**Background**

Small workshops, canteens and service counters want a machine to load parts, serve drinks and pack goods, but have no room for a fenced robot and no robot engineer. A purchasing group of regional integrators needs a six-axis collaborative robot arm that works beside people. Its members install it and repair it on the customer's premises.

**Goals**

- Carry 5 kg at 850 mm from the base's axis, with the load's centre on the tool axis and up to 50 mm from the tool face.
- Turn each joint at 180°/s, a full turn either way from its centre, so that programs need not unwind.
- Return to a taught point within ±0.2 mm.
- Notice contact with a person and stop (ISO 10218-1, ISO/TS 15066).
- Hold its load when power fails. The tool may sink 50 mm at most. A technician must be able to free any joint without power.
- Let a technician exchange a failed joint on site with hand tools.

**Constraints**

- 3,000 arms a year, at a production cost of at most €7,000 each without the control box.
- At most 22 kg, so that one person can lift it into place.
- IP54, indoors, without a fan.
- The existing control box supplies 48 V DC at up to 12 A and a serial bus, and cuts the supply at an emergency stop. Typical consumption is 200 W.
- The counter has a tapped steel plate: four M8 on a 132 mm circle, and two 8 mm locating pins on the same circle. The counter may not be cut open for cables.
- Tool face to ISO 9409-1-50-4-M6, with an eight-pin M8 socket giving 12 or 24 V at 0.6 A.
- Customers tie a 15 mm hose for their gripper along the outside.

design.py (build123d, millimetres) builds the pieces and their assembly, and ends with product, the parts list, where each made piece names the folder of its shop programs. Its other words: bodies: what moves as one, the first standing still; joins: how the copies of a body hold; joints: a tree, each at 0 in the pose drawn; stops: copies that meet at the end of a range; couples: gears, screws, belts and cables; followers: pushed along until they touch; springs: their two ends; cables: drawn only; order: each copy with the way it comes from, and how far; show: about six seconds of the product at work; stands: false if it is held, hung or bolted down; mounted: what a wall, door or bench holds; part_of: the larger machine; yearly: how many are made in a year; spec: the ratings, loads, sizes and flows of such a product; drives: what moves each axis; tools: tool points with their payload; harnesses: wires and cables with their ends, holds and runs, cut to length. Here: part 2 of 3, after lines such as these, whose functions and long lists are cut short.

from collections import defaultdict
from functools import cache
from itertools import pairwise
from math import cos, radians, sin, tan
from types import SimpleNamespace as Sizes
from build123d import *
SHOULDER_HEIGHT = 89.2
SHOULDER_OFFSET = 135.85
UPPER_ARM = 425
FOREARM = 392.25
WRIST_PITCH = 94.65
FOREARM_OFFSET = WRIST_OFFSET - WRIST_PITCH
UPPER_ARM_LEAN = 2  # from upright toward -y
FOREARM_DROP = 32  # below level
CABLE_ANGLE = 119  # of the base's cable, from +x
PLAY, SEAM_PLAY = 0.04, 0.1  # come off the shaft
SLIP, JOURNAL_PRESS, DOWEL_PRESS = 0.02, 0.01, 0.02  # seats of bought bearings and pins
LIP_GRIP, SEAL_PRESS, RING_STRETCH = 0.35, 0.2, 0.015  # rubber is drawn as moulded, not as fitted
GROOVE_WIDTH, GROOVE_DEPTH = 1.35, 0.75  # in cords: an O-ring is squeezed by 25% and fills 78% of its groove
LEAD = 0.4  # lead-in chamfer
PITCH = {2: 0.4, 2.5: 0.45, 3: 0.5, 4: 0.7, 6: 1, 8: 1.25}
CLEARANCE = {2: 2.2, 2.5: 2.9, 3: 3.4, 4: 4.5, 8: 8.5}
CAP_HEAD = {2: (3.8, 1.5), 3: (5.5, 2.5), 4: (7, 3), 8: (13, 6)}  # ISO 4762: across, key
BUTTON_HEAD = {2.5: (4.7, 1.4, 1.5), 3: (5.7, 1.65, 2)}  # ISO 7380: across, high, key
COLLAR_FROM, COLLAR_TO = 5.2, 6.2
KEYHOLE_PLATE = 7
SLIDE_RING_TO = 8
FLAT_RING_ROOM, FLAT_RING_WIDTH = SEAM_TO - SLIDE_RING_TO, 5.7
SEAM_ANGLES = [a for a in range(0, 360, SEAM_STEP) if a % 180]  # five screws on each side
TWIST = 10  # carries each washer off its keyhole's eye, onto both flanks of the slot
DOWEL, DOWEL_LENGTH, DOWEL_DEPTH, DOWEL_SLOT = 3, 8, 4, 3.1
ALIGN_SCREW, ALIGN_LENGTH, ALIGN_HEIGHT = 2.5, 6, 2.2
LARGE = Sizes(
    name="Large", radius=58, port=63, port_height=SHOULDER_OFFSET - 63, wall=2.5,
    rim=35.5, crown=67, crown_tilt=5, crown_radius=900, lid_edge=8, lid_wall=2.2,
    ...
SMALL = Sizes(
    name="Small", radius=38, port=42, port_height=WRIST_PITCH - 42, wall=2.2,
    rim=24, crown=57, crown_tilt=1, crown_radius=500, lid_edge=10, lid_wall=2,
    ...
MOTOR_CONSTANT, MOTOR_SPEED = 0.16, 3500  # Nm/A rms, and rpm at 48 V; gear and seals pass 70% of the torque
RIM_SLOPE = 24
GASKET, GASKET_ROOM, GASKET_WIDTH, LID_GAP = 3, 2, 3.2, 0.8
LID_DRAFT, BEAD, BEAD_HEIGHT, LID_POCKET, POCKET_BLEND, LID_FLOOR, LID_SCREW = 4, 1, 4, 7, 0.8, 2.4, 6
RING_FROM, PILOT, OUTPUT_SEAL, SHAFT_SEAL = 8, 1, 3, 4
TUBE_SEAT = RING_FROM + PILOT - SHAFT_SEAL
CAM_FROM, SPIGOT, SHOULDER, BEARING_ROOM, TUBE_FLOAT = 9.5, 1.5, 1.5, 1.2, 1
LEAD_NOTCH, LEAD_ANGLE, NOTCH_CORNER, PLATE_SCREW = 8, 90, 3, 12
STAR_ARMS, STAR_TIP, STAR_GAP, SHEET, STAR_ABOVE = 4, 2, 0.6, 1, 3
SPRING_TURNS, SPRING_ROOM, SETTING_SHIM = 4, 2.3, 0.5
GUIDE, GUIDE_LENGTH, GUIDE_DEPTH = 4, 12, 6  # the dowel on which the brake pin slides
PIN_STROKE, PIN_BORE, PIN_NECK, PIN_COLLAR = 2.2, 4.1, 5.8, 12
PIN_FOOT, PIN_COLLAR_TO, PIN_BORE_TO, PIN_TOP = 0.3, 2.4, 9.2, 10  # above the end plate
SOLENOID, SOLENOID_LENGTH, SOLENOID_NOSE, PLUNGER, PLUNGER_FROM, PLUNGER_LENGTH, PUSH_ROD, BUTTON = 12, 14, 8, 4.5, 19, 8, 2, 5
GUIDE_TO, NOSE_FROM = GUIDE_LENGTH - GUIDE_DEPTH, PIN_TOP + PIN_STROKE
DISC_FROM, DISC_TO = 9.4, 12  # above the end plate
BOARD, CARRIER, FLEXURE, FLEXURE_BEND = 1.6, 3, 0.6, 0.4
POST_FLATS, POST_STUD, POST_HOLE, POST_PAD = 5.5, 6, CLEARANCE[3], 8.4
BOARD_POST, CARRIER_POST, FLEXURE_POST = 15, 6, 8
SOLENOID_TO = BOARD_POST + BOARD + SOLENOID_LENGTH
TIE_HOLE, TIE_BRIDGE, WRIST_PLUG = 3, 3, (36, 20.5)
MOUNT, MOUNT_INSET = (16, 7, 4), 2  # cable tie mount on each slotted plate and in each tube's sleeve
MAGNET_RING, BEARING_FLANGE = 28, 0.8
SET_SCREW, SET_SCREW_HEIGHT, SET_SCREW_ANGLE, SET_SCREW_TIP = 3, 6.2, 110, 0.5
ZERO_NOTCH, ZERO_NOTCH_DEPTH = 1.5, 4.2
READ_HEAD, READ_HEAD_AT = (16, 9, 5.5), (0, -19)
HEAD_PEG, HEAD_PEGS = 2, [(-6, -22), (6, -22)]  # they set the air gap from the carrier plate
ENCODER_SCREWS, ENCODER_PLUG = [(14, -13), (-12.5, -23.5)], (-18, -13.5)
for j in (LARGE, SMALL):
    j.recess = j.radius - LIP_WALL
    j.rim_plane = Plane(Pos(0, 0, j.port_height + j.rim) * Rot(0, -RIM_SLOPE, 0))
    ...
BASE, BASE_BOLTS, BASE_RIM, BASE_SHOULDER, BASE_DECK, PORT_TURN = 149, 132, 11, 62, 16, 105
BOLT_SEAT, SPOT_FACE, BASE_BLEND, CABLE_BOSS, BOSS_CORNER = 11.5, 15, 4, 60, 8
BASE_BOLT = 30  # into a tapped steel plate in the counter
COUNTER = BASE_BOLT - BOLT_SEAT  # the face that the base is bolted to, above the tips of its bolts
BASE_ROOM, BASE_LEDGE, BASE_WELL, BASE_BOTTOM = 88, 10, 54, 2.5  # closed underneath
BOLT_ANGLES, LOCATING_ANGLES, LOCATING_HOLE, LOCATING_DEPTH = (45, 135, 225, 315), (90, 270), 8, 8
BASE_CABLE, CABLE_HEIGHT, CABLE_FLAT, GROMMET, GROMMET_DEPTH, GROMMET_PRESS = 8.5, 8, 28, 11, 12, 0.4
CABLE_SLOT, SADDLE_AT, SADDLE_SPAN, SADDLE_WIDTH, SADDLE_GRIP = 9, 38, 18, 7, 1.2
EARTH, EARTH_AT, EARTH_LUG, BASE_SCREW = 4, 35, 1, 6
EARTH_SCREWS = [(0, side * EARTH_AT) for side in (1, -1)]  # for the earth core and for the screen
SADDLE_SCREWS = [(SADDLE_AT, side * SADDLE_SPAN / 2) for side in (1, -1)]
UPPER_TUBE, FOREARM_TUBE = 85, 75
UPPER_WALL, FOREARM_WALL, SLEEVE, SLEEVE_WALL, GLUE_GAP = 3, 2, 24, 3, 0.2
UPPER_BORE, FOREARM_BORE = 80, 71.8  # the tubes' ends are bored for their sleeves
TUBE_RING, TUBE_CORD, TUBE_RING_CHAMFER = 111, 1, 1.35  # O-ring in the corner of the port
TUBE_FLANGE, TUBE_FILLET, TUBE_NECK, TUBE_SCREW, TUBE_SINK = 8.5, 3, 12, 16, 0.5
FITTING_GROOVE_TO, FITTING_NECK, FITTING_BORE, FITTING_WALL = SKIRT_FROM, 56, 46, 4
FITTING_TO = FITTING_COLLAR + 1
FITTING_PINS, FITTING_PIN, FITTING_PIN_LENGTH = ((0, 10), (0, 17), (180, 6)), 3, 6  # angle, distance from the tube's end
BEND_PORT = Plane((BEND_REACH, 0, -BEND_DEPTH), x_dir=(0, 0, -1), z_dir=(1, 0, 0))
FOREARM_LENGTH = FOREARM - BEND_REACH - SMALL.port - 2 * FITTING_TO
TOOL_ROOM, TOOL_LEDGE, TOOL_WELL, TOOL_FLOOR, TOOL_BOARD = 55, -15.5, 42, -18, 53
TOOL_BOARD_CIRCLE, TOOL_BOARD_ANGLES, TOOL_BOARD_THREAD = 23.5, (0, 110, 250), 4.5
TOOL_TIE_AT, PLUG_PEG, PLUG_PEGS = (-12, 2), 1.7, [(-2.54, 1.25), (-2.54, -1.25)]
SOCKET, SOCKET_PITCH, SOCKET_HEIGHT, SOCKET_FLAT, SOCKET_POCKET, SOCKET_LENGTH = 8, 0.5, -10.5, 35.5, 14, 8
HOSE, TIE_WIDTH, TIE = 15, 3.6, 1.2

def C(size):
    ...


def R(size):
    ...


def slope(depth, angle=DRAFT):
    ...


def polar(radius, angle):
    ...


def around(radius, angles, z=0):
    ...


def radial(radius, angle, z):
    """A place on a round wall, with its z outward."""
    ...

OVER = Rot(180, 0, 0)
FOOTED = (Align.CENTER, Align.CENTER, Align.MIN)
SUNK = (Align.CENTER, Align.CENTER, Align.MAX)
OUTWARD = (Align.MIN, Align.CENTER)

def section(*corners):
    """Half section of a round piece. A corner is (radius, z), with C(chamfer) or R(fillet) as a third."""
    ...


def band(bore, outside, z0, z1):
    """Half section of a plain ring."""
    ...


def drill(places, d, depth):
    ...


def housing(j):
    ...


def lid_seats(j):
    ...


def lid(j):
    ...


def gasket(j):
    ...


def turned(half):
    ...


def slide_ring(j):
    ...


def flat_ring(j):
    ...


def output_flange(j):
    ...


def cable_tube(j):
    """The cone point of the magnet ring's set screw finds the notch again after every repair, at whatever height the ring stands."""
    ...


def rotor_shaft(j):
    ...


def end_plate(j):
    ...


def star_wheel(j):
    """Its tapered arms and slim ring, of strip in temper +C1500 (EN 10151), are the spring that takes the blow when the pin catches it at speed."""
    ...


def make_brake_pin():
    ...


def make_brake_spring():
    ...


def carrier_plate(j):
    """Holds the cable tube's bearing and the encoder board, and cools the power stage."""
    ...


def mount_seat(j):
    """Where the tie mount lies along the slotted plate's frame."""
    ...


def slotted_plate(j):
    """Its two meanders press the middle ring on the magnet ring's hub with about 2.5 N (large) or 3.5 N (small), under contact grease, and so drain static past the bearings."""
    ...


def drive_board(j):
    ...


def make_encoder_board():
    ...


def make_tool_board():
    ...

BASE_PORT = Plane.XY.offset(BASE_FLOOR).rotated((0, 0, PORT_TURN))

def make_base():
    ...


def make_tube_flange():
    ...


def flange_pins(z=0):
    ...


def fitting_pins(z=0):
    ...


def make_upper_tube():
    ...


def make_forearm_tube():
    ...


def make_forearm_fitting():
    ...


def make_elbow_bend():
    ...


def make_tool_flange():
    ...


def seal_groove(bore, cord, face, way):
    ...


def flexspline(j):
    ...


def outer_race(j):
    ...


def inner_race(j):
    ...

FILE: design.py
def toothed_ring(j):
    teeth, pilot = j.cup / 2 + 0.85, RING_FROM + PILOT + 0.2
    with BuildPart() as part:
        revolve(section((j.ring_pilot / 2, RING_FROM), (j.ring / 2, RING_FROM, C(LEAD)), (j.ring / 2, j.race_from - 0.5), (j.race / 2 - 0.5, j.race_from - 0.5),
                        (j.race / 2 - 0.5, j.race_from), (teeth, j.race_from), (teeth, pilot), (j.ring_pilot / 2, pilot)))
        seal_groove(*j.flange_seal, RING_FROM, 1)
        drill(around(j.ring_circle, j.ring_angles, j.race_from), j.screw + 0.5, j.race_from)
    return part.part


def wave_generator(j):
    """Oval cam in its thin ball bearing, on a hollow hub."""
    middle, track, nose = (CAM_FROM + j.race_from) / 2, j.cup / 2 - 1 - j.ball / 2, TUBE_SEAT + 0.5
    with BuildPart() as part:
        revolve(section((j.shaft_bore / 2, nose), (j.cam_hub / 2, nose, C(LEAD)), (j.cam_hub / 2, CAM_FROM), (track - j.ball / 2 + 0.3, CAM_FROM),
                        (track - j.ball / 2 + 0.3, j.race_from), (j.cam_hub / 2, j.race_from), (j.cam_hub / 2, j.nose_to), (j.nose / 2, j.nose_to, C(0.15)),
                        (j.nose / 2, CAM_FROM - 0.5), (j.shaft_bore / 2, CAM_FROM - 0.5)))
        with Locations((0, 0, middle)), PolarLocations(track, int(4.6 * track / j.ball)):
            Sphere(j.ball / 2, rotation=(0, 90, 0))
        with BuildSketch(Plane.XY.offset(CAM_FROM)):
            Ellipse(j.cup / 2 - 0.05, j.cup / 2 - 0.45)
            Circle(track + j.ball / 2 - 0.3, mode=Mode.SUBTRACT)
        extrude(amount=j.race_from - CAM_FROM)
    return part.part


def lip_seal(shaft, outside, width):
    return turned(section((shaft / 2 + 0.6, 0), (outside / 2, 0), (outside / 2, width), (outside / 2 - 0.9, width), (outside / 2 - 0.9, 0.9),
                          (shaft / 2 + 1.3, 0.9), (shaft / 2 + 0.8, width), (shaft / 2 - LIP_GRIP, width), (shaft / 2 - LIP_GRIP, width - 0.8)))


def output_seal(j):
    return lip_seal(j.race - 0.5, j.race + 6, OUTPUT_SEAL)


def shaft_seal(j):
    return lip_seal(j.cam_hub, j.seal + SEAL_PRESS, SHAFT_SEAL)


# ==== Bought: motor, bearings, brake and encoders


def stator(j):
    coil = (j.stator - j.air_gap) / 2 - 3
    with BuildPart() as part:
        revolve(band(j.air_gap, j.stator - PLAY, j.stack_from, j.stack_to))
        with Locations((0, 0, j.stack_from)), PolarLocations(j.air_gap / 2, j.slots, LEAD_ANGLE + 180 / j.slots):
            Box(3, 1.2, j.stack, align=FOOTED, mode=Mode.SUBTRACT)
        with BuildSketch(*[Plane(radial(j.air_gap / 2 + 1, LEAD_ANGLE + k * 360 / j.slots, j.stack_from + j.stack / 2)) for k in range(j.slots)]):
            RectangleRounded(j.stack + 2 * j.end_turns, 2.8 * j.air_gap / j.slots, 2.5)
        extrude(amount=coil)
    return part.part


def rotor(j):
    with BuildPart() as part:
        bore, rim, z0, z1 = (j.rotor_seat + PLAY) / 2, j.air_gap / 2 - 0.5, j.stack_from - 0.5, j.stack_to + 0.5
        revolve(section((bore, z0, C(0.3)), (rim, z0), (rim, z1), (bore, z1, C(0.3))))
        with PolarLocations(j.air_gap / 2, j.poles):  # gaps between the magnets
            Box(5, 1.2, j.deck, align=FOOTED, mode=Mode.SUBTRACT)
    return part.part


def raceway(bore, outside, width, play=0):
    r, ball = bore / 2 + 0.16 * (outside - bore) + play, (outside - bore) / 4
    middle = width / 2
    return (r, 0), (r, middle - 0.4 * ball), (r - 0.3 * ball, middle), (r, middle + 0.4 * ball), (r, width)


def inner_ring(bore, outside, width):
    return turned(section((bore / 2, 0, C(0.3)), *raceway(bore, outside, width), (bore / 2, width, C(0.3))))


def outer_ring(bore, outside, width, flange=0):
    with BuildPart() as part:
        revolve(section(*raceway(bore, outside, width, 0.03), (outside / 2, width, C(0.3)), (outside / 2, 0, C(0.3))))
        if flange:
            revolve(band(outside - 1, outside + 1.5, width - flange, width))
    return part.part


def bearing_inner_ring(j):
    return inner_ring(*j.bearing)


def bearing_outer_ring(j):
    return outer_ring(*j.bearing)


def tube_bearing_inner_ring(j):
    return inner_ring(*j.tube_bearing)


def tube_bearing_outer_ring(j):
    return outer_ring(*j.tube_bearing, BEARING_FLANGE)


def circlip(j):
    r, back = j.groove / 2, 1.2 + j.groove / 14
    with BuildPart() as part:
        with BuildSketch():
            with Locations((-0.4, 0)):
                Circle(r + back - 0.4)
            with Locations((r + 1.5, 0)):
                RectangleRounded(5, 9, 1.5)
            Circle(r, mode=Mode.SUBTRACT)
            Rectangle(2 * r, 1.5, align=OUTWARD, mode=Mode.SUBTRACT)
            with Locations((r + 2, 2.6), (r + 2, -2.6)):
                Circle(0.85, mode=Mode.SUBTRACT)
        extrude(amount=j.clip)
    return part.part


def brake_spacer(j):
    return turned(band(j.bearing[0] + 0.1, j.spacer, 0, SHEET))


def setting_shim(j):
    """Picked in steps of 0.1 until the star wheel slips at its torque on a gauge."""
    return turned(band(j.bearing[0] + 0.1, j.spacer, 0, SETTING_SHIM))


def wave_spring(bore, outside, waves, room):
    strip, count = 0.4, 8 * waves
    with BuildPart() as part:
        for angle in (4 + 352 * k / count for k in range(count + 1)):
            z = room / 2 + ((room - strip) / 2 + 0.1) * sin(radians(waves * angle))
            with BuildSketch(Plane(Rot(0, 0, angle) * Pos((bore + outside) / 4, 0, z) * Plane.XZ.location)):
                Rectangle((outside - bore) / 2, strip)
        loft()
    return part.part


def slip_spring(j):
    return wave_spring(j.bearing[0] + 0.5, j.spacer - 1, j.waves, SPRING_ROOM)


def bearing_spring(j):
    outside = j.bearing[1] - 0.4
    return wave_spring(outside - 0.45 * (j.bearing[1] - j.bearing[0]), outside, j.waves, BEARING_ROOM)


def make_solenoid():
    foot, rod, room, back = BOARD_POST + BOARD, PUSH_ROD / 2 + 0.05, PLUNGER / 2 + 0.05, PLUNGER_FROM + PLUNGER_LENGTH + PIN_STROKE
    return turned(section((rod, NOSE_FROM), (SOLENOID_NOSE / 2, NOSE_FROM), (SOLENOID_NOSE / 2, foot), (SOLENOID / 2, foot), (SOLENOID / 2, SOLENOID_TO, C(0.5)),
                          (rod, SOLENOID_TO), (rod, back), (room, back), (room, PLUNGER_FROM), (rod, PLUNGER_FROM)))


def make_solenoid_plunger():
    """Its rod only bears on the brake pin's flat top. A finger on the button frees the brake without power."""
    rod, back, button = PUSH_ROD / 2, PLUNGER_FROM + PLUNGER_LENGTH, SOLENOID_TO + 0.5
    return turned(section((0, PIN_TOP), (rod, PIN_TOP, C(0.3)), (rod, PLUNGER_FROM), (PLUNGER / 2, PLUNGER_FROM), (PLUNGER / 2, back), (rod, back),
                          (rod, button), (BUTTON / 2, button), (BUTTON / 2, button + 1.2, C(0.3)), (0, button + 1.2)))


def hexagon(flats, z):
    with BuildSketch(Plane.XY.offset(z)) as outline:
        RegularPolygon(flats / 2, 6, major_radius=False)
    return outline.sketch


def make_solenoid_nut():
    with BuildPart() as part:
        extrude(hexagon(10, BOARD_POST), -2)
        drill([Pos(0, 0, BOARD_POST)], SOLENOID_NOSE, 2)
    return part.part


def encoder_disc(j):
    """Reflective code disc on a hub that caps the rotor shaft."""
    seat, under = (j.bearing[0] + PLAY) / 2, DISC_TO - 0.6
    return turned(section((seat, DISC_FROM), (seat + 2, DISC_FROM), (seat + 2, under), (j.disc / 2, under), (j.disc / 2, DISC_TO),
                          (j.shaft_bore / 2, DISC_TO), (j.shaft_bore / 2, under), (seat, under)))


def set_screw_seat(j):
    return radial(j.tube_bearing[0] / 2 + SET_SCREW, SET_SCREW_ANGLE, SET_SCREW_HEIGHT)


def magnet_ring(j):
    """It stands on the tube bearing's inner ring, so that only its own length and the last posts set the slotted plate's bend."""
    bore, foot, top = j.tube_bearing[0] / 2, BEARING_FLANGE, FLEXURE_POST + FLEXURE_BEND
    with BuildPart() as part:
        revolve(section((bore, foot), (bore + 0.8, foot), (bore + 0.8, 2), (MAGNET_RING / 2, 2), (MAGNET_RING / 2, 5),
                        (bore + SET_SCREW, 5), (bore + SET_SCREW, FLEXURE_POST - 0.1), (bore + 2, FLEXURE_POST - 0.1), (bore + 2, top), (bore, top)))
        drill([set_screw_seat(j)], 2, SET_SCREW + 1)  # M2
    return part.part


def make_read_head():
    with BuildPart() as part:
        with Locations(READ_HEAD_AT):
            Box(*READ_HEAD, align=FOOTED)
        fillet(part.edges().filter_by(Axis.X).group_by(Axis.Z)[-1], 1)
        with Locations(*HEAD_PEGS):
            Cylinder((HEAD_PEG - PLAY) / 2, BOARD + CARRIER - 0.5, align=SUNK)
        chamfer(part.edges().group_by(Axis.Z)[0], 0.3)
    return part.part


def wire_bush(j):
    r = j.tube[0] / 2 - 0.05
    return turned(section((r - 0.75, -5), (r, -5), (r, 0), (r + 0.85, 0), (r + 0.85, 1.2), (r - 0.75, 1.2, R(1))))


def thermal_pad(j):
    """The power switches press a millimetre into it."""
    with BuildPart() as part:
        Box(*j.pad, CARRIER_POST, align=SUNK)
    return part.part


# ==== Bought: fasteners and fittings


def cap_screw(d, length):
    head, key = CAP_HEAD[d]
    with BuildPart() as part:
        revolve(section((0, -length), (d / 2, -length, C(0.12 * d)), (d / 2, 0), (head / 2, 0), (head / 2, d, C(0.1 * d)), (0, d)))
        extrude(hexagon(key, d), -0.55 * d, mode=Mode.SUBTRACT)
    return part.part


def button_screw(d, length):
    head, high, key = BUTTON_HEAD[d]
    with BuildPart() as part:
        with BuildSketch(Plane.XZ):
            with BuildLine():
                Polyline((0.22 * head, high), (0, high), (0, -length), (d / 2, -length), (d / 2, 0), (head / 2, 0), (head / 2, 0.15 * high))
                RadiusArc((0.22 * head, high), (head / 2, 0.15 * high), 0.55 * head)
            make_face()
        revolve()
        extrude(hexagon(key, high), -0.6 * high, mode=Mode.SUBTRACT)
    return part.part


def seam_screw(j):
    """Hexagon head on a captive washer."""
    with BuildPart() as part:
        revolve(section((0, 0.5 - j.seam_screw), (j.screw / 2, 0.5 - j.seam_screw, C(0.3)), (j.screw / 2, 0), (j.screw, 0), (j.screw, 0.5), (0, 0.5)))
        extrude(hexagon(j.spanner, 0.5), 0.8 * j.screw - 0.4)
    return part.part


def gear_screw(j):
    return cap_screw(j.screw, j.gear_screw)


def output_screw(j):
    return cap_screw(j.screw, j.ring_screw)


def post_threads(length):
    """Length of a hexagon post's M3 stud, and depth of its M3 hole."""
    return 4.5 if length == BOARD_POST else POST_STUD, min(length - 1, 7)


def post(length):
    stud, hole = post_threads(length)
    with BuildPart() as part:
        extrude(hexagon(POST_FLATS, 0), length)
        Cylinder(1.5, stud, align=SUNK)
        drill([Pos(0, 0, length)], 3, hole)
    return part.part


def dowel(d, length, lead):
    return turned(section((0, 0), (d / 2, 0, C(lead)), (d / 2, length, C(lead)), (0, length)))


def o_ring(bore, cord):
    with BuildPart() as part:
        Torus((bore + cord) / 2, cord / 2)
    return part.part


def make_grooved_pin():
    return turned(section((0, -FITTING_PIN_LENGTH), (FITTING_PIN / 2, -FITTING_PIN_LENGTH, C(0.3)), (FITTING_PIN / 2, 0, C(0.3)), (0, 0)))


def make_set_screw():
    with BuildPart() as part:
        revolve(section((0, -SET_SCREW), (1, -SET_SCREW, C(1 - SET_SCREW_TIP / 2)), (1, 0), (0, 0)))
        extrude(hexagon(0.9, 0), -1.2, mode=Mode.SUBTRACT)
    return part.part


def make_cable_grommet():
    bore, seat = (BASE_CABLE - SEAL_PRESS) / 2, GROMMET / 2 + GROMMET_PRESS
    return turned(section((bore, -GROMMET_DEPTH), (seat, -GROMMET_DEPTH, C(0.5)), (seat, 0), (7, 0), (7, 3, C(0.5)), (6, 3), (5.2, 22), (bore, 22)))


def make_cable_saddle():
    """With its feet down it presses the jacket into the bed, and squeezes it by a seventh."""
    inside = CABLE_SLOT / 2
    bed = CABLE_HEIGHT - inside - BASE_LEDGE
    axis = bed + BASE_CABLE - SADDLE_GRIP - inside
    with BuildPart() as part:
        with BuildSketch(Plane.YZ):
            with Locations((0, axis)):
                Circle(inside + SHEET)
            split(bisect_by=Plane.ZX)
            Rectangle(SADDLE_SPAN + SADDLE_WIDTH, SHEET, align=(Align.CENTER, Align.MIN))
            with Locations((0, axis)):
                Circle(inside, mode=Mode.SUBTRACT)
        extrude(amount=SADDLE_WIDTH / 2, both=True)
        drill([Pos(0, y, SHEET) for _, y in SADDLE_SCREWS], CLEARANCE[3], SHEET)
    return part.part


def make_tie_mount():
    with BuildPart() as part:
        Box(*MOUNT, align=FOOTED)
        chamfer(part.edges().filter_by(Axis.Y).group_by(Axis.Z)[-1], 2.5)
        with Locations((0, 0, MOUNT[2] / 2)):
            Box(3.2, MOUNT[1], 1.6, mode=Mode.SUBTRACT)
    return part.part


def make_tool_socket():
    """Its hexagon stands proud of the flange, where a spanner takes it."""
    with BuildPart() as part:
        revolve(section((0, -SOCKET_LENGTH), (SOCKET / 2, -SOCKET_LENGTH), (SOCKET / 2, 11), (3, 11), (3, 5), (0, 5)))
        extrude(hexagon(10, 0), 5)
        with Locations((0, 0, 5), *around(2, [k * 360 / 7 for k in range(7)], 5)):
            Cylinder(0.3, 4, align=FOOTED)
    return part.part


def make_socket_cap():
    """Domed, with a grip band round its waist."""
    return turned(section((SOCKET / 2, 5.2), (5.2, 5.2), (5.2, 6.5), (5.4, 6.5), (5.4, 9.5), (5.2, 9.5), (5.2, 13, R(2.5)), (0, 13), (0, 11), (SOCKET / 2, 11)))


def hose_tie(tube):
    """Round a tube and the hose beside it."""
    reach = (tube + HOSE) / 2
    with BuildPart() as part:
        with BuildSketch():
            for grow, mode in ((TIE, Mode.ADD), (0, Mode.SUBTRACT)):
                c = (tube - HOSE) / 2 / reach
                s, big, small = (1 - c * c) ** 0.5, tube / 2 + grow, HOSE / 2 + grow
                with BuildLine():
                    ThreePointArc((big * c, big * s), (-big, 0), (big * c, -big * s))
                    ThreePointArc((reach + small * c, small * s), (reach + small, 0), (reach + small * c, -small * s))
                    for side in (s, -s):
                        Line((big * c, big * side), (reach + small * c, small * side))
                make_face(mode=mode)
        extrude(amount=TIE_WIDTH / 2, both=True)
        with Locations((reach + HOSE / 2 + 2.5, 0)):
            Box(4.5, 6, TIE_WIDTH + 2.5)
    return part.part


# ==== The made pieces that come in two sizes

SIZES = {j.name: j for j in (LARGE, SMALL)}


def make_large_housing():
    return housing(LARGE)


def make_small_housing():
    return housing(SMALL)


def make_large_lid():
    return lid(LARGE)


def make_small_lid():
    return lid(SMALL)


def make_large_gasket():
    return gasket(LARGE)


def make_small_gasket():
    return gasket(SMALL)


def make_large_slide_ring():
    return slide_ring(LARGE)


def make_small_slide_ring():
    return slide_ring(SMALL)


def make_large_flat_ring():
    return flat_ring(LARGE)


def make_small_flat_ring():
    return flat_ring(SMALL)


def make_large_output_flange():
    return output_flange(LARGE)


def make_small_output_flange():
    return output_flange(SMALL)


def make_large_cable_tube():
    return cable_tube(LARGE)


def make_small_cable_tube():
    return cable_tube(SMALL)


def make_large_rotor_shaft():
    return rotor_shaft(LARGE)


def make_small_rotor_shaft():
    return rotor_shaft(SMALL)


def make_large_end_plate():
    return end_plate(LARGE)


def make_small_end_plate():
    return end_plate(SMALL)


def make_large_star_wheel():
    return star_wheel(LARGE)


def make_small_star_wheel():
    return star_wheel(SMALL)


def make_large_carrier_plate():
    return carrier_plate(LARGE)


def make_small_carrier_plate():
    return carrier_plate(SMALL)


def make_large_slotted_plate():
    return slotted_plate(LARGE)


def make_small_slotted_plate():
    return slotted_plate(SMALL)


def make_large_drive_board():
    return drive_board(LARGE)


def make_small_drive_board():
    return drive_board(SMALL)


# ==== Where each copy stands, what it moves with, and in which order it goes in

X, Y, Z = Vector(1, 0, 0), Vector(0, 1, 0), Vector(0, 0, 1)
UP_THE_ARM = Z.rotate(Axis.X, UPPER_ARM_LEAN)
ALONG_FOREARM = Y.rotate(Axis.X, -FOREARM_DROP)
BASE_JOINT_AT = Z * (COUNTER + SHOULDER_HEIGHT)
SHOULDER_AT = BASE_JOINT_AT - X * SHOULDER_OFFSET
ELBOW_AT = SHOULDER_AT + UP_THE_ARM * UPPER_ARM
WRIST_1_AT = ELBOW_AT + X * (SHOULDER_OFFSET - FOREARM_OFFSET) + ALONG_FOREARM * FOREARM
WRIST_2_AT = WRIST_1_AT - X * WRIST_PITCH
WRIST_3_AT = WRIST_2_AT - Z * WRIST_PITCH
RATIO, SPEED, RANGE = 101, 180, 360
RING_SQUEEZE = (FLAT_RING_WIDTH - FLAT_RING_ROOM) / 2


def module(name, j, centre, port, lid_way, link, output):
    frame = Plane(centre - lid_way * j.port_height, x_dir=port, z_dir=lid_way)
    return Sizes(name=name, j=j, frame=frame, at=frame.location, port=frame.location * j.port_plane.location, link=link, output=output)


# The base and shoulder modules stand on their output flanges; the others carry the next link on theirs.
MODULES = J1, J2, J3, J4, J5, J6 = (
    module("base", LARGE, BASE_JOINT_AT, -X, Z, "base joint", "foot"),
    module("shoulder", LARGE, SHOULDER_AT, UP_THE_ARM, -X, "upper arm", "base joint"),
    module("elbow", LARGE, ELBOW_AT, -UP_THE_ARM, -X, "upper arm", "forearm"),
    module("wrist 1", SMALL, WRIST_1_AT, -ALONG_FOREARM, X, "forearm", "wrist 2 joint"),
    module("wrist 2", SMALL, WRIST_2_AT, X, Z, "wrist 2 joint", "wrist 3 joint"),
    module("wrist 3", SMALL, WRIST_3_AT, Z, -Y, "wrist 3 joint", "tool"),
)
BASE_AT = Pos(0, 0, COUNTER) * Rot(0, 0, CABLE_ANGLE)
BEND_AT = Plane(J3.frame.origin, x_dir=ALONG_FOREARM, z_dir=-X).location
FOREARM_AT = BEND_AT * BEND_PORT.location * Pos(0, 0, FITTING_TO)
UPPER_AT = J2.port * Pos(0, 0, TUBE_NECK)
TOOL_AT = J6.at
J1.flange, J2.flange, J3.flange = BASE_AT * BASE_PORT.location, J1.port, BEND_AT * Rot(0, 0, 90)
J4.flange, J5.flange, J6.flange = J5.port, J6.port, TOOL_AT
GROMMET_AT = BASE_AT * radial(BASE_SHOULDER, 0, CABLE_HEIGHT)
SOCKET_AT = TOOL_AT * radial(SOCKET_FLAT, 180, SOCKET_HEIGHT)
UPPER_TIES = [UPPER_AT * Pos(0, 0, z) * Rot(0, 0, -145) for z in (67, 199)]
FOREARM_TIES = [FOREARM_AT * Pos(0, 0, z) * Rot(0, 0, a) for z, a in ((14, 118), (FOREARM_LENGTH - 34, 155))]
TOOL_TIE = TOOL_AT * Pos(0, 0, -2.5) * Rot(0, 0, -20)

makers, pieces, places, mounts, bodies = {}, {}, defaultdict(list), defaultdict(list), defaultdict(list, foot=[])
joins, joints, couples, followers, drives, stops, springs, order = [], [], [], [], [], [], [], []


def made(name, make, material, finish, **more):
    makers[name] = make
    pieces[name] = {"folder": name.lower().replace(" ", "_"), "material": material, "finish": finish, **more}


def bought(name, make, what, **more):
    makers[name] = make
    pieces[name] = {"bought": what, **more}


def thread(d, z0, z1, male, at=(0, 0), pitch=None):
    return {"male": male, "d": d, "pitch": pitch or PITCH[d], "from": [*at, z0], "to": [*at, z1]}


def place(name, body, at):
    places[name].append(at)
    bodies[body].append(f"{name}-{len(places[name])}")
    return bodies[body][-1]


def put(what, way=None, travel=0, **more):
    step = {"put": [what] if isinstance(what, str) else what, **more}
    return step if way is None else {**step, "from": way, "travel": travel}


def group(name, *steps):
    order.append({"group": name, "steps": list(steps)})
    return "@" + name


def axis_of(at):
    return Plane(at).z_dir


def bayonet(what, seam, flange_moves):
    """The screw heads pass the keyholes, a twist locks them, and a spanner tightens them through the seam's gap."""
    # The screws stand two turns loose and the rubber band is rolled back until then; both are drawn in their last place
    way = axis_of(seam) * (1 if flange_moves else -1)
    return put(what, way, 20, turn={"at": seam.position, "axis": way, "angle": -TWIST})


GREY, BLUE, BARE = "#55565a paint", "#8fbfe0 plastic", "aluminium"
STEEL = dict(material="steel", finish="steel")
BLACK = dict(material="PA6", finish="black plastic")
SPRINGY = dict(material="spring steel", finish="blackened steel", flexible=True)


def list_joint_pieces(j):
    def own(name, make, *more, **words):
        made(f"{j.name} {name}", lambda: make(j), *more, **words)

    def buy(name, make, what, **words):
        bought(f"{j.name} {name}", lambda: make(j), what, **words)

    own("housing", housing, "aluminium A380", GREY)
    own("lid", lid, "PC-ABS", BLUE)
    own("gasket", gasket, "foam", "black rubber")  # closed-cell EPDM
    own("slide ring", slide_ring, "PTFE", "light grey plastic")
    own("flat ring", flat_ring, "rubber NBR", "black rubber")
    own("output flange", output_flange, "aluminium 7075-T6", BARE)
    own("cable tube", cable_tube, "alloy steel 42CrMo4", "steel")
    own("rotor shaft", rotor_shaft, "alloy steel 42CrMo4", "steel")
    own("end plate", end_plate, "aluminium 6061-T6", BARE)
    own("star wheel", star_wheel, "stainless spring steel 301", "stainless steel")
    own("carrier plate", carrier_plate, "aluminium 5052-H32", BARE)
    own("slotted plate", slotted_plate, "stainless spring steel 301", "stainless steel", flexible=True)
    own("drive board", drive_board, "FR4", "#16263c plastic")

    gear, g = f"hollow strain wave reducer size {j.gear_size}, 200 and 202 teeth, with crossed roller bearing, sealed between its own rings, both mounting faces grooved", j.grams
    buy("flexspline", flexspline, gear, grams=g["flexspline"], **STEEL)
    buy("outer race", outer_race, gear, grams=g["outer"], **STEEL)
    buy("inner race", inner_race, gear, grams=g["inner"], **STEEL,
        threads=[thread(j.screw, j.race_from, j.race_from + 2 * j.screw, False, polar(j.ring_circle, a)) for a in j.ring_angles])
    buy("toothed ring", toothed_ring, gear, grams=g["ring"], material="ductile iron", finish="blackened steel")
    buy("wave generator", wave_generator, gear, grams=g["cam"], **STEEL)
    buy("output seal", output_seal, gear, material="rubber NBR", finish="black rubber")
    buy("flange O-ring", lambda j: o_ring(*j.flange_seal), "ORING {}x{}".format(*j.flange_seal))
    buy("brim O-ring", lambda j: o_ring(*j.brim_seal), "ORING {}x{}".format(*j.brim_seal))
    buy("shaft seal", shaft_seal, f"radial shaft seal {j.cam_hub} x {j.seal} x {SHAFT_SEAL}", material="rubber NBR", finish="black rubber")
    motor = f"frameless servo motor {j.stator} x {j.stack}, 48 V, {j.motor_rated} Nm rated, {j.motor_peak} Nm peak, {MOTOR_CONSTANT} Nm/A, {MOTOR_SPEED} rpm"
    buy("stator", stator, motor, grams=g["stator"], material="steel", finish="copper")
    buy("rotor", rotor, motor, grams=g["rotor"], material="steel", finish="nickel")
    bearing = f"ball bearing {j.bearing_name}-2RS, " + " x ".join(map(str, j.bearing))
    buy("motor bearing inner ring", bearing_inner_ring, bearing, **STEEL)
    buy("motor bearing outer ring", bearing_outer_ring, bearing, grams=g["bearing"], **STEEL)
    bearing = f"flanged ball bearing {j.tube_bearing_name}-ZZ, " + " x ".join(map(str, j.tube_bearing))
    buy("tube bearing inner ring", tube_bearing_inner_ring, bearing, **STEEL)
    buy("tube bearing outer ring", tube_bearing_outer_ring, bearing, **STEEL)
    buy("circlip", circlip, f"circlip DIN 471 {j.bearing[0]} x {j.clip}", **SPRINGY)
    buy("brake spacer", brake_spacer, f"hardened shim ring DIN 988 {j.bearing[0]} x {j.spacer} x {SHEET}, fitted with MoS2 grease", **STEEL)
    buy("slip spring", slip_spring,
        f"nested wave spring washer for a {j.bearing[0]} mm shaft, {SPRING_TURNS} turns of {j.brake_strip} mm strip, {j.brake_force} N at {SPRING_ROOM} mm", **SPRINGY)
    buy("setting shim", setting_shim, f"shim ring DIN 988 {j.bearing[0]} x {j.spacer} x {SETTING_SHIM}, picked from a set", **STEEL)
    buy("preload washer", bearing_spring, f"wave spring washer for a {j.bearing[1]} mm bore, {j.bearing_force} N at {BEARING_ROOM} mm", **SPRINGY)
    buy("encoder disc", encoder_disc, f"reflective optical code disc {j.disc} on a hub, {j.lines} radial lines at radius {j.track:g}", material="aluminium", finish="chrome")
    hole = {"from": set_screw_seat(j).position, "to": (set_screw_seat(j) * Pos(0, 0, -SET_SCREW)).position}
    buy("magnet ring", magnet_ring, f"absolute magnetic code ring {MAGNET_RING} on a nickel-plated hub, bore {j.tube_bearing[0]}", material="steel", finish="nickel",
        threads=[thread(2, 0, 0, False) | hole])
    buy("wire bush", wire_bush, f"nylon edge bush for a {j.tube[0]} mm bore", **BLACK)
    buy("thermal pad", thermal_pad, "self-adhesive thermal gap pad {} x {} x {}".format(*j.pad, CARRIER_POST), material="silicone", finish="grey rubber")
    buy("gear screw", gear_screw, f"ISO4762 M{j.screw}x{j.gear_screw}")
    buy("output screw", output_screw, f"ISO4762 M{j.screw}x{j.ring_screw}")
    buy("seam screw", seam_screw, f"hexagon screw with captive washer M{j.screw}x{j.seam_screw}", material="stainless steel 304", finish="stainless steel",
        threads=[thread(j.screw, 0, 0.5 - j.seam_screw, True)])


list_joint_pieces(LARGE)
list_joint_pieces(SMALL)
made("Base", make_base, "aluminium 6061-T6", BARE)
made("Upper tube", make_upper_tube, "aluminium 6063-T6", BARE)
made("Tube flange", make_tube_flange, "aluminium 6061-T6", BARE)
made("Elbow bend", make_elbow_bend, "aluminium A356", GREY)
made("Forearm tube", make_forearm_tube, "aluminium 6063-T6", BARE)
made("Forearm fitting", make_forearm_fitting, "aluminium 6061-T6", BARE)
made("Tool flange", make_tool_flange, "aluminium 6061-T6", BARE)
made("Brake pin", make_brake_pin, "alloy steel 42CrMo4", "steel")
made("Brake spring", make_brake_spring, "stainless steel 304", "stainless steel")
made("Encoder board", make_encoder_board, "FR4", "black plastic")
made("Tool board", make_tool_board, "FR4", "green plastic")
COIL = "tubular push solenoid 12 x 14 with through rod and button, 48 V, 3 N holding at 1 W, 1.5 N at 2.2 mm with a 10 W pulse"
bought("Solenoid", make_solenoid, COIL, grams=11, threads=[thread(SOLENOID_NOSE, BOARD_POST + BOARD, NOSE_FROM, True, pitch=0.5)], **STEEL)
bought("Solenoid plunger", make_solenoid_plunger, COIL, **STEEL)
bought("Brake guide", lambda: dowel(GUIDE, GUIDE_LENGTH, 0.15), f"hardened dowel pin ISO 8734 {GUIDE} x {GUIDE_LENGTH}", **STEEL)
bought("Solenoid nut", make_solenoid_nut, "panel nut M8 x 0.5", material="brass", finish="nickel", threads=[thread(SOLENOID_NOSE, BOARD_POST, BOARD_POST - 2, False, pitch=0.5)])
bought("Read head", make_read_head, "absolute magnetic encoder read head with two locating pegs and four solder pads, 19 bit, 3.3 V", grams=3, material="steel", finish="nickel")

for length in {BOARD_POST, CARRIER_POST, FLEXURE_POST, *LARGE.lid_posts}:
    stud, hole = post_threads(length)
    bought(f"Post {length}", lambda length=length: post(length), f"hexagon post M3 male-female, {length} long", material="steel", finish="nickel",
           threads=[thread(3, 0, -stud, True), thread(3, length, length - hole, False)])
bought("Plate screw", lambda: cap_screw(3, PLATE_SCREW), f"ISO4762 M3x{PLATE_SCREW}")
bought("Board screw", lambda: cap_screw(2, 4), "ISO4762 M2x4")
bought("Set screw", make_set_screw, f"cone point set screw ISO 4027 M2 x {SET_SCREW}", material="steel", finish="blackened steel",
       threads=[thread(2, 0, 1 - SET_SCREW_TIP / 2 - SET_SCREW, True)])
bought("Lid screw", lambda: button_screw(3, LID_SCREW), f"ISO7380 M3x{LID_SCREW}", finish="stainless steel")
bought("Alignment screw", lambda: button_screw(ALIGN_SCREW, ALIGN_LENGTH), f"ISO7380 M{ALIGN_SCREW}x{ALIGN_LENGTH}", finish="stainless steel")
bought("Tube screw", lambda: cap_screw(LARGE.screw, TUBE_SCREW), f"ISO4762 M{LARGE.screw}x{TUBE_SCREW}", finish="stainless steel")
bought("Base bolt", lambda: cap_screw(8, BASE_BOLT), f"ISO4762 M8x{BASE_BOLT}", finish="zinc steel", hosted=True)
bought("Alignment pin", lambda: dowel(DOWEL, DOWEL_LENGTH, 0.3), f"ISO2338 {DOWEL}x{DOWEL_LENGTH}")
bought("Grooved pin", make_grooved_pin, f"grooved pin DIN 1473 {FITTING_PIN} x {FITTING_PIN_LENGTH}", material="steel", finish="blackened steel")
bought("Tube ring", lambda: o_ring(TUBE_RING, TUBE_CORD), f"ORING {TUBE_RING}x{TUBE_CORD}")
bought("Cable grommet", make_cable_grommet, f"sealing bend-relief grommet for a {BASE_CABLE} mm cable in an {GROMMET} mm hole", material="rubber NBR", finish="black rubber")
bought("Cable saddle", make_cable_saddle, f"strain relief saddle clamp, holes {SADDLE_SPAN} apart", material="steel", finish="zinc steel")
bought("Tie mount", make_tie_mount, "adhesive cable tie mount {} x {} x {}".format(*MOUNT), **BLACK)
bought("Saddle screw", lambda: cap_screw(3, BASE_SCREW), f"ISO4762 M3x{BASE_SCREW}")
bought("Earth screw", lambda: cap_screw(EARTH, BASE_SCREW), f"ISO4762 M{EARTH}x{BASE_SCREW}", finish="zinc steel")
bought("Tool socket", make_tool_socket, "M8 panel connector, 8 pins, with leads", grams=6, material="brass", finish="nickel",
       threads=[thread(SOCKET, 0, -SOCKET_LENGTH, True, pitch=SOCKET_PITCH), thread(SOCKET, 5, 11, True, pitch=1)])
bought("Socket cap", make_socket_cap, "M8 connector cap", material="brass", finish="nickel", threads=[thread(SOCKET, 5.2, 11, False, pitch=1)])
bought("Upper tie", lambda: hose_tie(UPPER_TUBE), f"cable tie {TIE_WIDTH} x 370", flexible=True, **BLACK)
bought("Forearm tie", lambda: hose_tie(FOREARM_TUBE), f"cable tie {TIE_WIDTH} x 300", flexible=True, **BLACK)
bought("Tool tie", lambda: hose_tie(2 * SMALL.radius), f"cable tie {TIE_WIDTH} x 290", flexible=True, **BLACK)


def fit_port(j, host, body, at, screws=True):
    """Steps that press in a port's alignment pin, and start its ten screws or lay in the tube flange's O-ring."""
    pin = place("Alignment pin", body, at * Pos(-j.seam_circle, 0, -DOWEL_DEPTH))
    joins.append([pin, host, "press"])
    steps = [put(pin, axis_of(at), 15)]
    if screws:
        heads = around(j.seam_circle, SEAM_ANGLES, KEYHOLE_PLATE)
        steps.append(put([place(f"{j.name} seam screw", body, at * p) for p in heads], axis_of(at), 25))
    else:
        steps.append(put(place("Tube ring", body, at * Pos(0, 0, 0.42 * TUBE_CORD)), axis_of(at), 10))
    return steps


def lock_seam(j, body, at):
    seat = at * radial(j.radius, 0, ALIGN_HEIGHT)
    return put(place("Alignment screw", body, seat), path=[axis_of(seat) * (ALIGN_LENGTH + 0.5), axis_of(seat) * 10 + axis_of(at) * 10])


def fit_sleeve(sleeve, body, at, seats, bore, z):
    """Steps that pin a sleeve in its tube, and stick a tie mount into its bore."""
    pins = [place("Grooved pin", body, at * seat) for seat in seats]
    chord = at * radial((bore**2 - MOUNT[1]**2) ** 0.5 / 2, 30, z + SLEEVE - MOUNT[0] / 2 - 1) * OVER
    mount = place("Tie mount", body, chord)
    mounts[body].append((mount, chord))
    joins.extend([[mount, sleeve, "glue"], *([pin, sleeve, "press"] for pin in pins)])
    return [*(put(pin, axis_of(at * seat), 10) for pin, seat in zip(pins, seats)), put(mount, path=[axis_of(chord) * 15, -axis_of(at) * 50])]


def build_module(m):
    """One joint, open at the lid end. Its screws and posts take medium threadlocker."""
    j, rear, front = m.j, m.frame.z_dir, -m.frame.z_dir
    fixed, output, spinning, sliding = m.link, m.output, f"{m.name} rotor", f"{m.name} brake pin"
    far = j.rim_top + 10

    def sized(name, body, z=0, at=m.at):
        return place(f"{j.name} {name}", body, at * Pos(0, 0, z))

    def several(name, body, spots, at=m.at):
        return [place(name, body, at * spot) for spot in spots]

    def posts(length, z):
        return put(several(f"Post {length}", fixed, around(j.post_circle, j.post_angles, z)), rear, far - z)

    # Motor: the front bearing locates the rotor, the rear one slides in the end plate under a wave washer
    m.housing, m.stator, plate = sized("housing", fixed), sized("stator", fixed), sized("end plate", fixed)
    shaft, magnets = sized("rotor shaft", spinning), sized("rotor", spinning)
    bearings = [[sized("motor bearing inner ring", spinning, z), sized("motor bearing outer ring", fixed, z)] for z in (j.front_bearing, j.rear_bearing)]
    joins.extend([[m.stator, m.housing, "glue"], [magnets, shaft, "glue"], [bearings[0][1], m.housing, "glue"], *([inner, shaft, "press"] for inner, _ in bearings)])
    rotor_set = group(f"{m.name} rotor set", put(shaft), put(magnets, rear, 60), put(bearings[0], front, 45), put(bearings[1], rear, 30))
    pin_at = m.at * Pos(*polar(j.pin_circle, j.pin_angle), j.plate_to)
    guide = place("Brake guide", fixed, pin_at * Pos(0, 0, -GUIDE_DEPTH))
    joins.append([guide, plate, "press"])
    plate_set = group(f"{m.name} plate set", put(plate), put(guide, rear, 15))
    steps = [put(m.housing), put(m.stator, rear, far), put(rotor_set, rear, far), put(sized("preload washer", fixed, j.rear_bearing + j.bearing[2]), rear, far),
             put(plate_set, rear, far), put(several("Plate screw", fixed, around(j.gear_circle, j.plate_screws, j.plate_to)), rear, far)]

    # Gear, seam rings and output flange: an O-ring in each mounting face shuts the grease room inside the screws
    cam, flex = sized("wave generator", spinning), sized("flexspline", fixed)
    gear = [flex, sized("outer race", fixed), sized("output seal", fixed, j.race_from), sized("inner race", output, at=m.flange), sized("toothed ring", output, at=m.flange)]
    flange, m.tube = sized("output flange", output, at=m.flange), sized("cable tube", output)
    seal = sized("shaft seal", output, TUBE_SEAT)
    flat, slide = sized("flat ring", fixed, SLIDE_RING_TO - RING_SQUEEZE), sized("slide ring", output, COLLAR_TO)
    joins.extend([[cam, shaft, "press"], [m.tube, flange, "press"], [seal, flange, "press"]])
    joins.append([flat, m.housing, "press"])  # stretched over its seat
    gear_set = group(f"{m.name} gear set", put(gear), put(sized("brim O-ring", fixed, j.web_from - GROOVE_DEPTH * j.brim_seal[1] / 2), rear, 10),
                     put(sized("flange O-ring", output, RING_FROM + GROOVE_DEPTH * j.flange_seal[1] / 2), front, 10))
    flange_set = group(f"{m.name} flange set", put(flange), put(m.tube, rear, 15), put(seal, rear, far))
    steps += [put(gear_set, front, 45), put(cam, front, 25),
              put(several(f"{j.name} gear screw", fixed, [p * OVER for p in around(j.gear_circle, j.gear_angles, j.race_from)]), front, 50),
              put(flat, front, 15), put(slide, front, 15), put(flange_set, front, far),
              put(several(f"{j.name} output screw", output, [p * OVER for p in around(j.ring_circle, j.ring_angles, j.ring_seat)], m.flange), front, 30)]

    # Slip brake and motor encoder
    star = sized("star wheel", f"{m.name} star wheel", j.star)
    stack = [sized("circlip", spinning, j.clips[0]), sized("brake spacer", spinning, j.star - SHEET), star, sized("brake spacer", spinning, j.star + SHEET),
             sized("slip spring", spinning, j.star + 2 * SHEET), sized("setting shim", spinning, j.clips[1] - SETTING_SHIM),
             sized("circlip", spinning, j.clips[1]), sized("encoder disc", spinning, j.plate_to)]
    joins.extend([[stack[0], shaft, "snap"], [stack[-2], shaft, "snap"], [stack[-1], shaft, "glue"]])
    steps += [*(put(piece, rear, far - j.plate_to) for piece in stack), posts(BOARD_POST, j.plate_to)]

    # Brake pin and drive board; the solenoid is drawn switched on, and holds the pin's collar down, clear of the star wheel
    m.board, m.solenoid, nut = sized("drive board", fixed, j.board_from), place("Solenoid", fixed, pin_at), place("Solenoid nut", fixed, pin_at)
    pin, plunger = place("Brake pin", sliding, pin_at), place("Solenoid plunger", f"{m.name} plunger", pin_at)
    spring = place("Brake spring", fixed, pin_at * Pos(0, 0, GUIDE_TO))
    board_set = group(f"{m.name} board set", put(m.board), put([m.solenoid, plunger], rear, 20), put(nut, front, 10))
    steps += [put(spring, rear, far - j.plate_to), put(pin, rear, far - j.plate_to), put(board_set, rear, far - j.plate_to), posts(CARRIER_POST, j.board_from + BOARD)]

    # Carrier plate, output encoder and slotted plate: all slide off the cable tube when the drive board is changed
    carrier = sized("carrier plate", fixed, j.carrier_from)
    steady = [sized("tube bearing inner ring", output, j.steady), sized("tube bearing outer ring", fixed, j.steady)]
    pad = sized("thermal pad", fixed, j.carrier_from, m.at * Pos(*j.pad_at))
    m.encoder = place("Encoder board", fixed, m.at * Pos(0, 0, j.carrier_to))
    head = place("Read head", fixed, m.at * Pos(0, 0, j.carrier_to + BOARD))
    ring, m.bush = sized("magnet ring", output, j.carrier_to), sized("wire bush", output, j.tube_to)
    m.plate, front_bush = sized("slotted plate", fixed, j.flexure_from), sized("wire bush", output, at=m.at * OVER)
    over_notch = ((j.tube_bearing[0] - SLIP)**2 - ZERO_NOTCH**2) ** 0.5
    grub = m.at * Pos(0, 0, j.carrier_to) * set_screw_seat(j) * Pos(0, 0, (SET_SCREW_TIP - ZERO_NOTCH + over_notch - j.tube_bearing[0]) / 2)
    m.mount_at = m.at * Pos(0, 0, j.tube_to) * mount_seat(j)
    m.mount = place("Tie mount", fixed, m.mount_at)
    joins.extend([[steady[1], carrier, "glue"], [pad, carrier, "glue"], [head, m.encoder, "solder"], [m.mount, m.plate, "glue"],
                  [m.bush, m.tube, "glue"], [front_bush, m.tube, "glue"]])
    reader = group(f"{m.name} reader", put(m.encoder), put(head, rear, 10))
    m.carrier_set = group(f"{m.name} carrier set", put(carrier), put(steady, rear, 10), put(pad, front, 10), put(reader, rear, 10),
                          put(several("Board screw", fixed, [Pos(*p, j.carrier_to + BOARD) for p in ENCODER_SCREWS]), rear, 15))
    m.posts = posts(FLEXURE_POST, j.carrier_to)
    lid_posts = [place(f"Post {length}", fixed, m.at * p) for length, p in zip(j.lid_posts, around(j.post_circle, j.post_angles, j.tube_to))]
    steps += [put(m.carrier_set, rear, 40), put(ring, rear, 30), put(place("Set screw", output, grub), axis_of(grub), 5), m.posts,
              put(m.plate, rear, 25), put(lid_posts, rear, 25), put(m.mount, rear, 25), put(front_bush, front, 10), put(m.bush, rear, 25)]
    steps += fit_port(j, m.housing, fixed, m.port, screws=fixed != "upper arm")

    reversed_ = m is J1 or m is J2
    hinge = {"type": "hinge", "at": m.frame.origin, "axis": rear}
    joints.append({"name": m.name, "on": output if reversed_ else fixed, "moves": fixed if reversed_ else output, "range": [-RANGE, RANGE], **hinge})
    joints.append({"name": f"{m.name} motor", "on": fixed, "moves": spinning, **hinge})
    joints.append({"name": f"{m.name} brake slip", "on": spinning, "moves": f"{m.name} star wheel", "holds_by": [stack[3], star], **hinge})
    stroke = {"type": "slide", "on": fixed, "at": pin_at.position, "axis": rear}
    joints.append({"name": f"{m.name} solenoid", "moves": f"{m.name} plunger", "range": [0, PIN_STROKE], "holds_by": "load", **stroke})  # its coil moves it
    joints.append({"name": f"{m.name} brake", "moves": sliding, "range": [-PIN_FOOT, PIN_STROKE], **stroke})
    followers.append({"joint": f"{m.name} brake", "between": [pin, plunger], "toward": 1})
    couples.append({"follows": f"{m.name} motor", "drive": m.name, "ratio": -RATIO if reversed_ else RATIO, "between": [cam, flex if reversed_ else gear[-1]], "unit": True})
    drives.append({"joint": m.name, "by": [m.stator, magnets], "rated": j.rated, "peak": j.peak, "speed": SPEED, "brake": True})
    stops.extend({"joint": f"{m.name} solenoid", "at": at, "between": [plunger, m.solenoid]} for at in (0, PIN_STROKE))
    springs.append({"copy": spring, "from": [fixed, (pin_at * Pos(0, 0, GUIDE_TO)).position], "to": [sliding, (pin_at * Pos(0, 0, PIN_BORE_TO)).position]})
    return group(f"{m.name} module", *steps)


def close_module(m):
    j, rear = m.j, m.frame.z_dir
    seal = place(f"{j.name} gasket", m.link, m.at * j.rim_plane.location * Pos(slope(GASKET_ROOM / 2, RIM_SLOPE), 0, GASKET_ROOM - GASKET))
    cover = place(f"{j.name} lid", m.link, m.at)
    joins.append([seal, cover, "glue"])
    lid_set = group(f"{m.name} lid set", put(cover), put(seal, -rear, 10))
    order.extend([put(lid_set, rear, 60), put([place("Lid screw", m.link, m.at * seat) for seat in lid_seats(j)], rear, 20)])


def build_arm():
    for m in MODULES:
        m.set = build_module(m)

    # Upper tube with its bonded and pinned flanges; the pins also carry the earth across the glue
    tube, flanges = place("Upper tube", "upper arm", UPPER_AT), [place("Tube flange", "upper arm", m.port) for m in (J2, J3)]
    joins.extend([flange, tube, "glue"] for flange in flanges)
    steps = [put(tube)]
    for flange, end in zip(flanges, (J2.port, J3.port)):
        steps += [put(flange, -axis_of(end), 30), *fit_sleeve(flange, "upper arm", end, flange_pins(TUBE_NECK), UPPER_BORE - GLUE_GAP - 2 * SLEEVE_WALL, TUBE_NECK)]
    upper = group("upper tube set", *steps)
    tube_screws = [[put(place("Tube screw", "upper arm", m.port * seat), path=[axis_of(m.port) * 20, Plane(m.port * seat).x_dir * 30])
                    for seat in around(LARGE.seam_circle, SEAM_ANGLES, TUBE_FLANGE - TUBE_SINK)] for m in (J2, J3)]

    # Forearm tube with its bonded fittings, each with a rubber band over its screw groove; the pins go into the wet glue, which seals them
    ends = BEND_AT * BEND_PORT.location, J4.port
    tube, steps = place("Forearm tube", "forearm", FOREARM_AT), []
    for end in ends:
        fitting, cover = place("Forearm fitting", "forearm", end), place("Small flat ring", "forearm", end * Pos(0, 0, COLLAR_TO))
        joins.append([fitting, tube, "glue"])
        steps += [put(fitting, -axis_of(end), 30), put(cover, in_place="opened"),
                  *fit_sleeve(fitting, "forearm", end, fitting_pins(FITTING_TO), FOREARM_BORE - GLUE_GAP - 2 * FITTING_WALL, FITTING_TO)]
    forearm = group("forearm tube set", put(tube), *steps)
    bend = place("Elbow bend", "forearm", BEND_AT)
    bend = group("bend set", put(bend), *fit_port(LARGE, bend, "forearm", J3.flange), *fit_port(SMALL, bend, "forearm", ends[0]))

    # Tool flange with its board and socket
    flange, inward = place("Tool flange", "tool", TOOL_AT), axis_of(TOOL_AT)
    board_screws = [place("Board screw", "tool", TOOL_AT * p) for p in around(TOOL_BOARD_CIRCLE, TOOL_BOARD_ANGLES, TOOL_LEDGE + BOARD)]
    tool = group("tool set", put(flange), put(place("Tool board", "tool", TOOL_AT * Pos(0, 0, TOOL_LEDGE)), inward, 30), put(board_screws, inward, 30),
                 put(place("Tool socket", "tool", SOCKET_AT), axis_of(SOCKET_AT), 15), put(place("Socket cap", "tool", SOCKET_AT), axis_of(SOCKET_AT), 10),
                 *fit_port(SMALL, flange, "tool", TOOL_AT))

    # From the base outward
    base, grommet = place("Base", "foot", BASE_AT), place("Cable grommet", "foot", GROMMET_AT)
    joins.append([grommet, base, "press"])
    order.extend([
        put(base), put(grommet, axis_of(GROMMET_AT), 30), put(place("Cable saddle", "foot", BASE_AT * Pos(SADDLE_AT, 0, BASE_LEDGE)), Z, 20),
        put([place("Saddle screw", "foot", BASE_AT * Pos(*p, BASE_LEDGE + SHEET)) for p in SADDLE_SCREWS], Z, 20),
        put([place("Earth screw", "foot", BASE_AT * Pos(*p, BASE_LEDGE + EARTH_LUG)) for p in EARTH_SCREWS], Z, 20), *fit_port(LARGE, base, "foot", J1.flange),
        put([place("Base bolt", "foot", BASE_AT * p) for p in around(BASE_BOLTS / 2, BOLT_ANGLES, BOLT_SEAT)], Z, 30),
        bayonet(J1.set, J1.flange, True), lock_seam(LARGE, "foot", J1.flange),
        bayonet(J2.set, J1.port, True), lock_seam(LARGE, J1.link, J1.port),
        put(upper, UP_THE_ARM, 20), *tube_screws[0], lock_seam(LARGE, J2.link, J2.port),
        put(J3.set, UP_THE_ARM, 20), *tube_screws[1], lock_seam(LARGE, J3.link, J3.port),
        bayonet(bend, J3.flange, False), lock_seam(LARGE, "forearm", J3.flange),
        bayonet(forearm, ends[0], True), lock_seam(SMALL, "forearm", ends[0]),
    ])
    for m in (J4, J5, J6):
        order.extend([bayonet(m.set, m.port, False), lock_seam(SMALL, m.link, m.port)])
    order.extend([bayonet(tool, TOOL_AT, False), lock_seam(SMALL, "tool", TOOL_AT)])
    for m in MODULES:
        close_module(m)
    for name, body, host, spots in (("Upper tie", "upper arm", "Upper tube-1", UPPER_TIES), ("Forearm tie", "forearm", tube, FOREARM_TIES), ("Tool tie", "tool", flange, [TOOL_TIE])):
        ties = [place(name, body, at) for at in spots]
        joins.extend([tie, host, "tie"] for tie in ties)
        order.append(put(ties, in_place="tied"))


build_arm()


# ==== Wiring
# Supply   48 V, 12 A from the control box, behind its 12 A electronic breaker; the box plans the moves within that, and its chopper takes what braking returns.
#          It passes from board to board with the RS-485 bus, on two wires a pole as far as the elbow.
# Stop     the stop buttons have the drives slow the arm, and then cut the 48 V; the brake pins spring in.
#          Each joint's monitor can by itself switch off the gate drivers and the solenoid, and report on the bus.
# Fuses    5 A at the elbow's plug J8 for the wrists; 3.5 A at each wrist's outgoing plug J1; 1 A for each board's converters and brake.
#          A wrist's J1 has three ways, one of them empty, and its inlet J2 two, so their leads can't change places.
# Rails    each drive board makes 12 V (gate drivers) and 3.3 V (controllers, encoders), 0.6 A each; the tool board 0, 12 or 24 V at 0.6 A, and 3.3 V.
#          Every board has a suppressor on the 48 V, and parts for 80 V or more behind it.
# Motors   a three-phase bridge on each joint's own board, plug J5: 14.4 A at peak in the large joints, 2.8 A in the small ones.
# Brakes   two switches in series, one for each controller, plug J6: 48 V, 0.21 A to push the pin, then chopped to 70 mA.
# Encoders the motor's is read by the board itself; the output's through plug J7 and the encoder board.
#          That one is absolute within a turn; the controller stores the turn, which the brake keeps while the power is off.
# Tool     plug J3 of the tool board takes the socket's eight leads.
# Earth    the 48 V is protective extra-low voltage, and the box ties its 0 V to earth. Earth core and screen end under a screw each in the base, on bare metal.
#          The seams' masked faces and the tubes' pins make each link one conductor; between the links the slotted plates drain static only.
#          Each drive board and the tool board clamps its link to 0 V with a 5 V suppressor: a short to the metal returns by the 0 V wire, and opens the fuse or breaker.

HEAVY, LIGHT, PAIR = "AWG20 PTFE flex", "AWG24 PTFE flex", "AWG28 PTFE flex"  # fine strands in a hard, slippery skin, for the twist
# From board to board: supply wire, how many of it a pole, the link's amps, and the supply's and the bus's free lengths from tie to tie
LINKS = {
    "base": (HEAVY, 2, 12, [199], [199]),
    "shoulder": (HEAVY, 2, 12, [256], [260]),
    "upper arm": (HEAVY, 2, 12, [125, 255, 125], [123, 255, 123]),
    "forearm": (HEAVY, 1, LARGE.fuse, [308, 243, 101], [314, 243, 102]),
    "wrist 1": (LIGHT, 1, SMALL.fuse, [197], [197]),
    "wrist 2": (LIGHT, 1, SMALL.fuse, [197], [197]),
    "wrist 3": (LIGHT, 1, 0.4, [190]),
}
# From the last tie to the supply's and the bus's plug
TAILS = {"Large": {"tube": (37, 38), "port": (40, 27)}, "Small": {"tube": (37, 35), "port": (32, 26)}, "elbow": (39, 38), "tool": (14, 25)}
STRANDS, APART = ("supply", "bus"), (-0.9, 1.7)  # they lie side by side in each tie
LEADS = {"Large": (82, 22, 37), "Small": (55, 20, 29)}  # motor, brake, encoder
SIGNAL, SOCKET_LEADS, EARTH_LEAD, STRIPPED_AT = "AWG28 flex", 34, 33, 12
FUSED, AUXILIARY = "+48V_NEXT", "+48V_AUX"
harnesses = []


def points(at, *spots):
    return [(at * Pos(*spot)).position for spot in spots]


def socket(board, ref, **words):
    return {"board": board, "ref": ref, **words}


def tied(host, at, spot, along):
    here, ahead = points(at, spot, Vector(spot) + along)
    return {"tie": host, "at": here, "along": ahead - here}


def on_mount(mount, at, lift=2.2):
    return [tied(mount, at, (0, y, MOUNT[2] + z), X) for y, z in zip(APART, (lift, 1))]


def tails(holds, at, ends, lengths, ways, trunk, rail="+48V", **words):
    """The supply's and the bus's end at one board: a way leads from the tie to the plug, and the trunk away from it."""
    return [Sizes(hold=hold | words, end=end | words, leg=[length, *points(at, *way)], trunk=points(at, *trunk), rail=rail)
            for hold, end, length, way in zip(holds, ends, lengths, ways)]


def by_tube(m, **words):
    """From plugs J1 (at the elbow J8) and J3 to the nylon mount that holds the wires clear of the slotted plate, and in a half turn down the cable tube."""
    j, window, bar = m.j, m.j.meander + 90, m.j.frame - MOUNT_INSET
    supply, plug, lengths = ("J8", WRIST_PLUG, TAILS["elbow"]) if m is J3 else ("J1", j.plugs[0], TAILS[j.name]["tube"])
    ends = [socket(m.board, ref, keyed="by the length of its leads", fitted_in_place=j is SMALL or m is J1) for ref in (supply, "J3")]
    holds = on_mount(m.mount, m.mount_at, 1.8 if j is LARGE else 1.2)
    ways = [[(plug[0] - 3, plug[1] + 3, j.tube_to + (12 if j is LARGE else 6))], [(*j.plugs[2], j.tube_to - 3)]]
    trunk = [(*polar(0.8 * bar, window + 50), j.tube_to + 8), (0, 0, j.tube_to), (0, 0, j.tube_to / 2), (0, 0, 4)]
    return tails(holds, m.at, ends, lengths, ways, trunk, "+48V" if m is J1 or m is J2 else FUSED, **words)


def by_port(m, **words):
    """From plugs J2 and J4 to a tie on the nearest post, along the board's edge and out through the port."""
    j, post = m.j, m.j.post_angles[-1]
    gaps, top = ((2.2, 0.5) if j is LARGE else (1.5, 0.5)), j.board_from + (31 if j is LARGE else 24)
    beside = [Vector(polar(j.post_circle, post)) + Vector(polar(POST_PAD / 2 + gap, post + side)) for gap, side in zip(gaps, (110, 78))]
    ends = [socket(m.board, ref, keyed="by the length of its leads") for ref in ("J2", "J4")]
    ways = [[((u + p.X) / 2, (v + p.Y) / 2, z)] for (u, v), p, z in zip(j.plugs[1::2], beside, (top, j.tube_to + 1))]
    holds = [tied(m.posts["put"][-1], m.at, p + Z * (j.flexure_from - 3), Z) for p in beside]
    trunk = [(*polar(j.notch + 3, -25), j.board_from + 5), (j.notch + 5, -2, j.board_from), (j.notch + 4, 0, j.port_height + 12), (j.port - 2, 0, j.port_height)]
    return tails(holds, m.at, ends, TAILS[j.name]["port"], ways, trunk, **words)


def into_tool():
    """A loop round the flange's room gives the last joint's twist as much free length as the other wrists have."""
    (x, y), z = TOOL_TIE_AT, TOOL_LEDGE + BOARD + 1.2
    holds, ends = 2 * [tied("Tool board-1", TOOL_AT, (x, y, z), X)], [socket("Tool board-1", ref) for ref in ("J1", "J2")]
    return tails(holds, TOOL_AT, ends, TAILS["tool"], [[], []], [(x - 9, y + 5, z + 3), (x - 3, y + 15, z + 7), (-3, 11, z + 7), (0, 0, -2)])


def link_wires(name, *rails):
    """Net, pin, wire and amps of the supply's wires, and of the bus's."""
    size, count, amps = LINKS[name][:3]
    return (count * [(">".join(dict.fromkeys(rails)), 2, f"{size} red", amps / count), ("GND", 1, f"{size} black", amps / count)],
            [("BUS_A", 1, f"{PAIR} white", 0.06), ("BUS_B", 2, f"{PAIR} black", 0.06)])


def strand_run(strand, *via):
    """The bus pair is twisted from plug to plug, with a 15 mm lay that a joint's turn changes by a tenth at most; the supply's wires lie loose beside it."""
    return {"via": list(via), "cover": "twisted"} if strand == "bus" else {"via": list(via)}
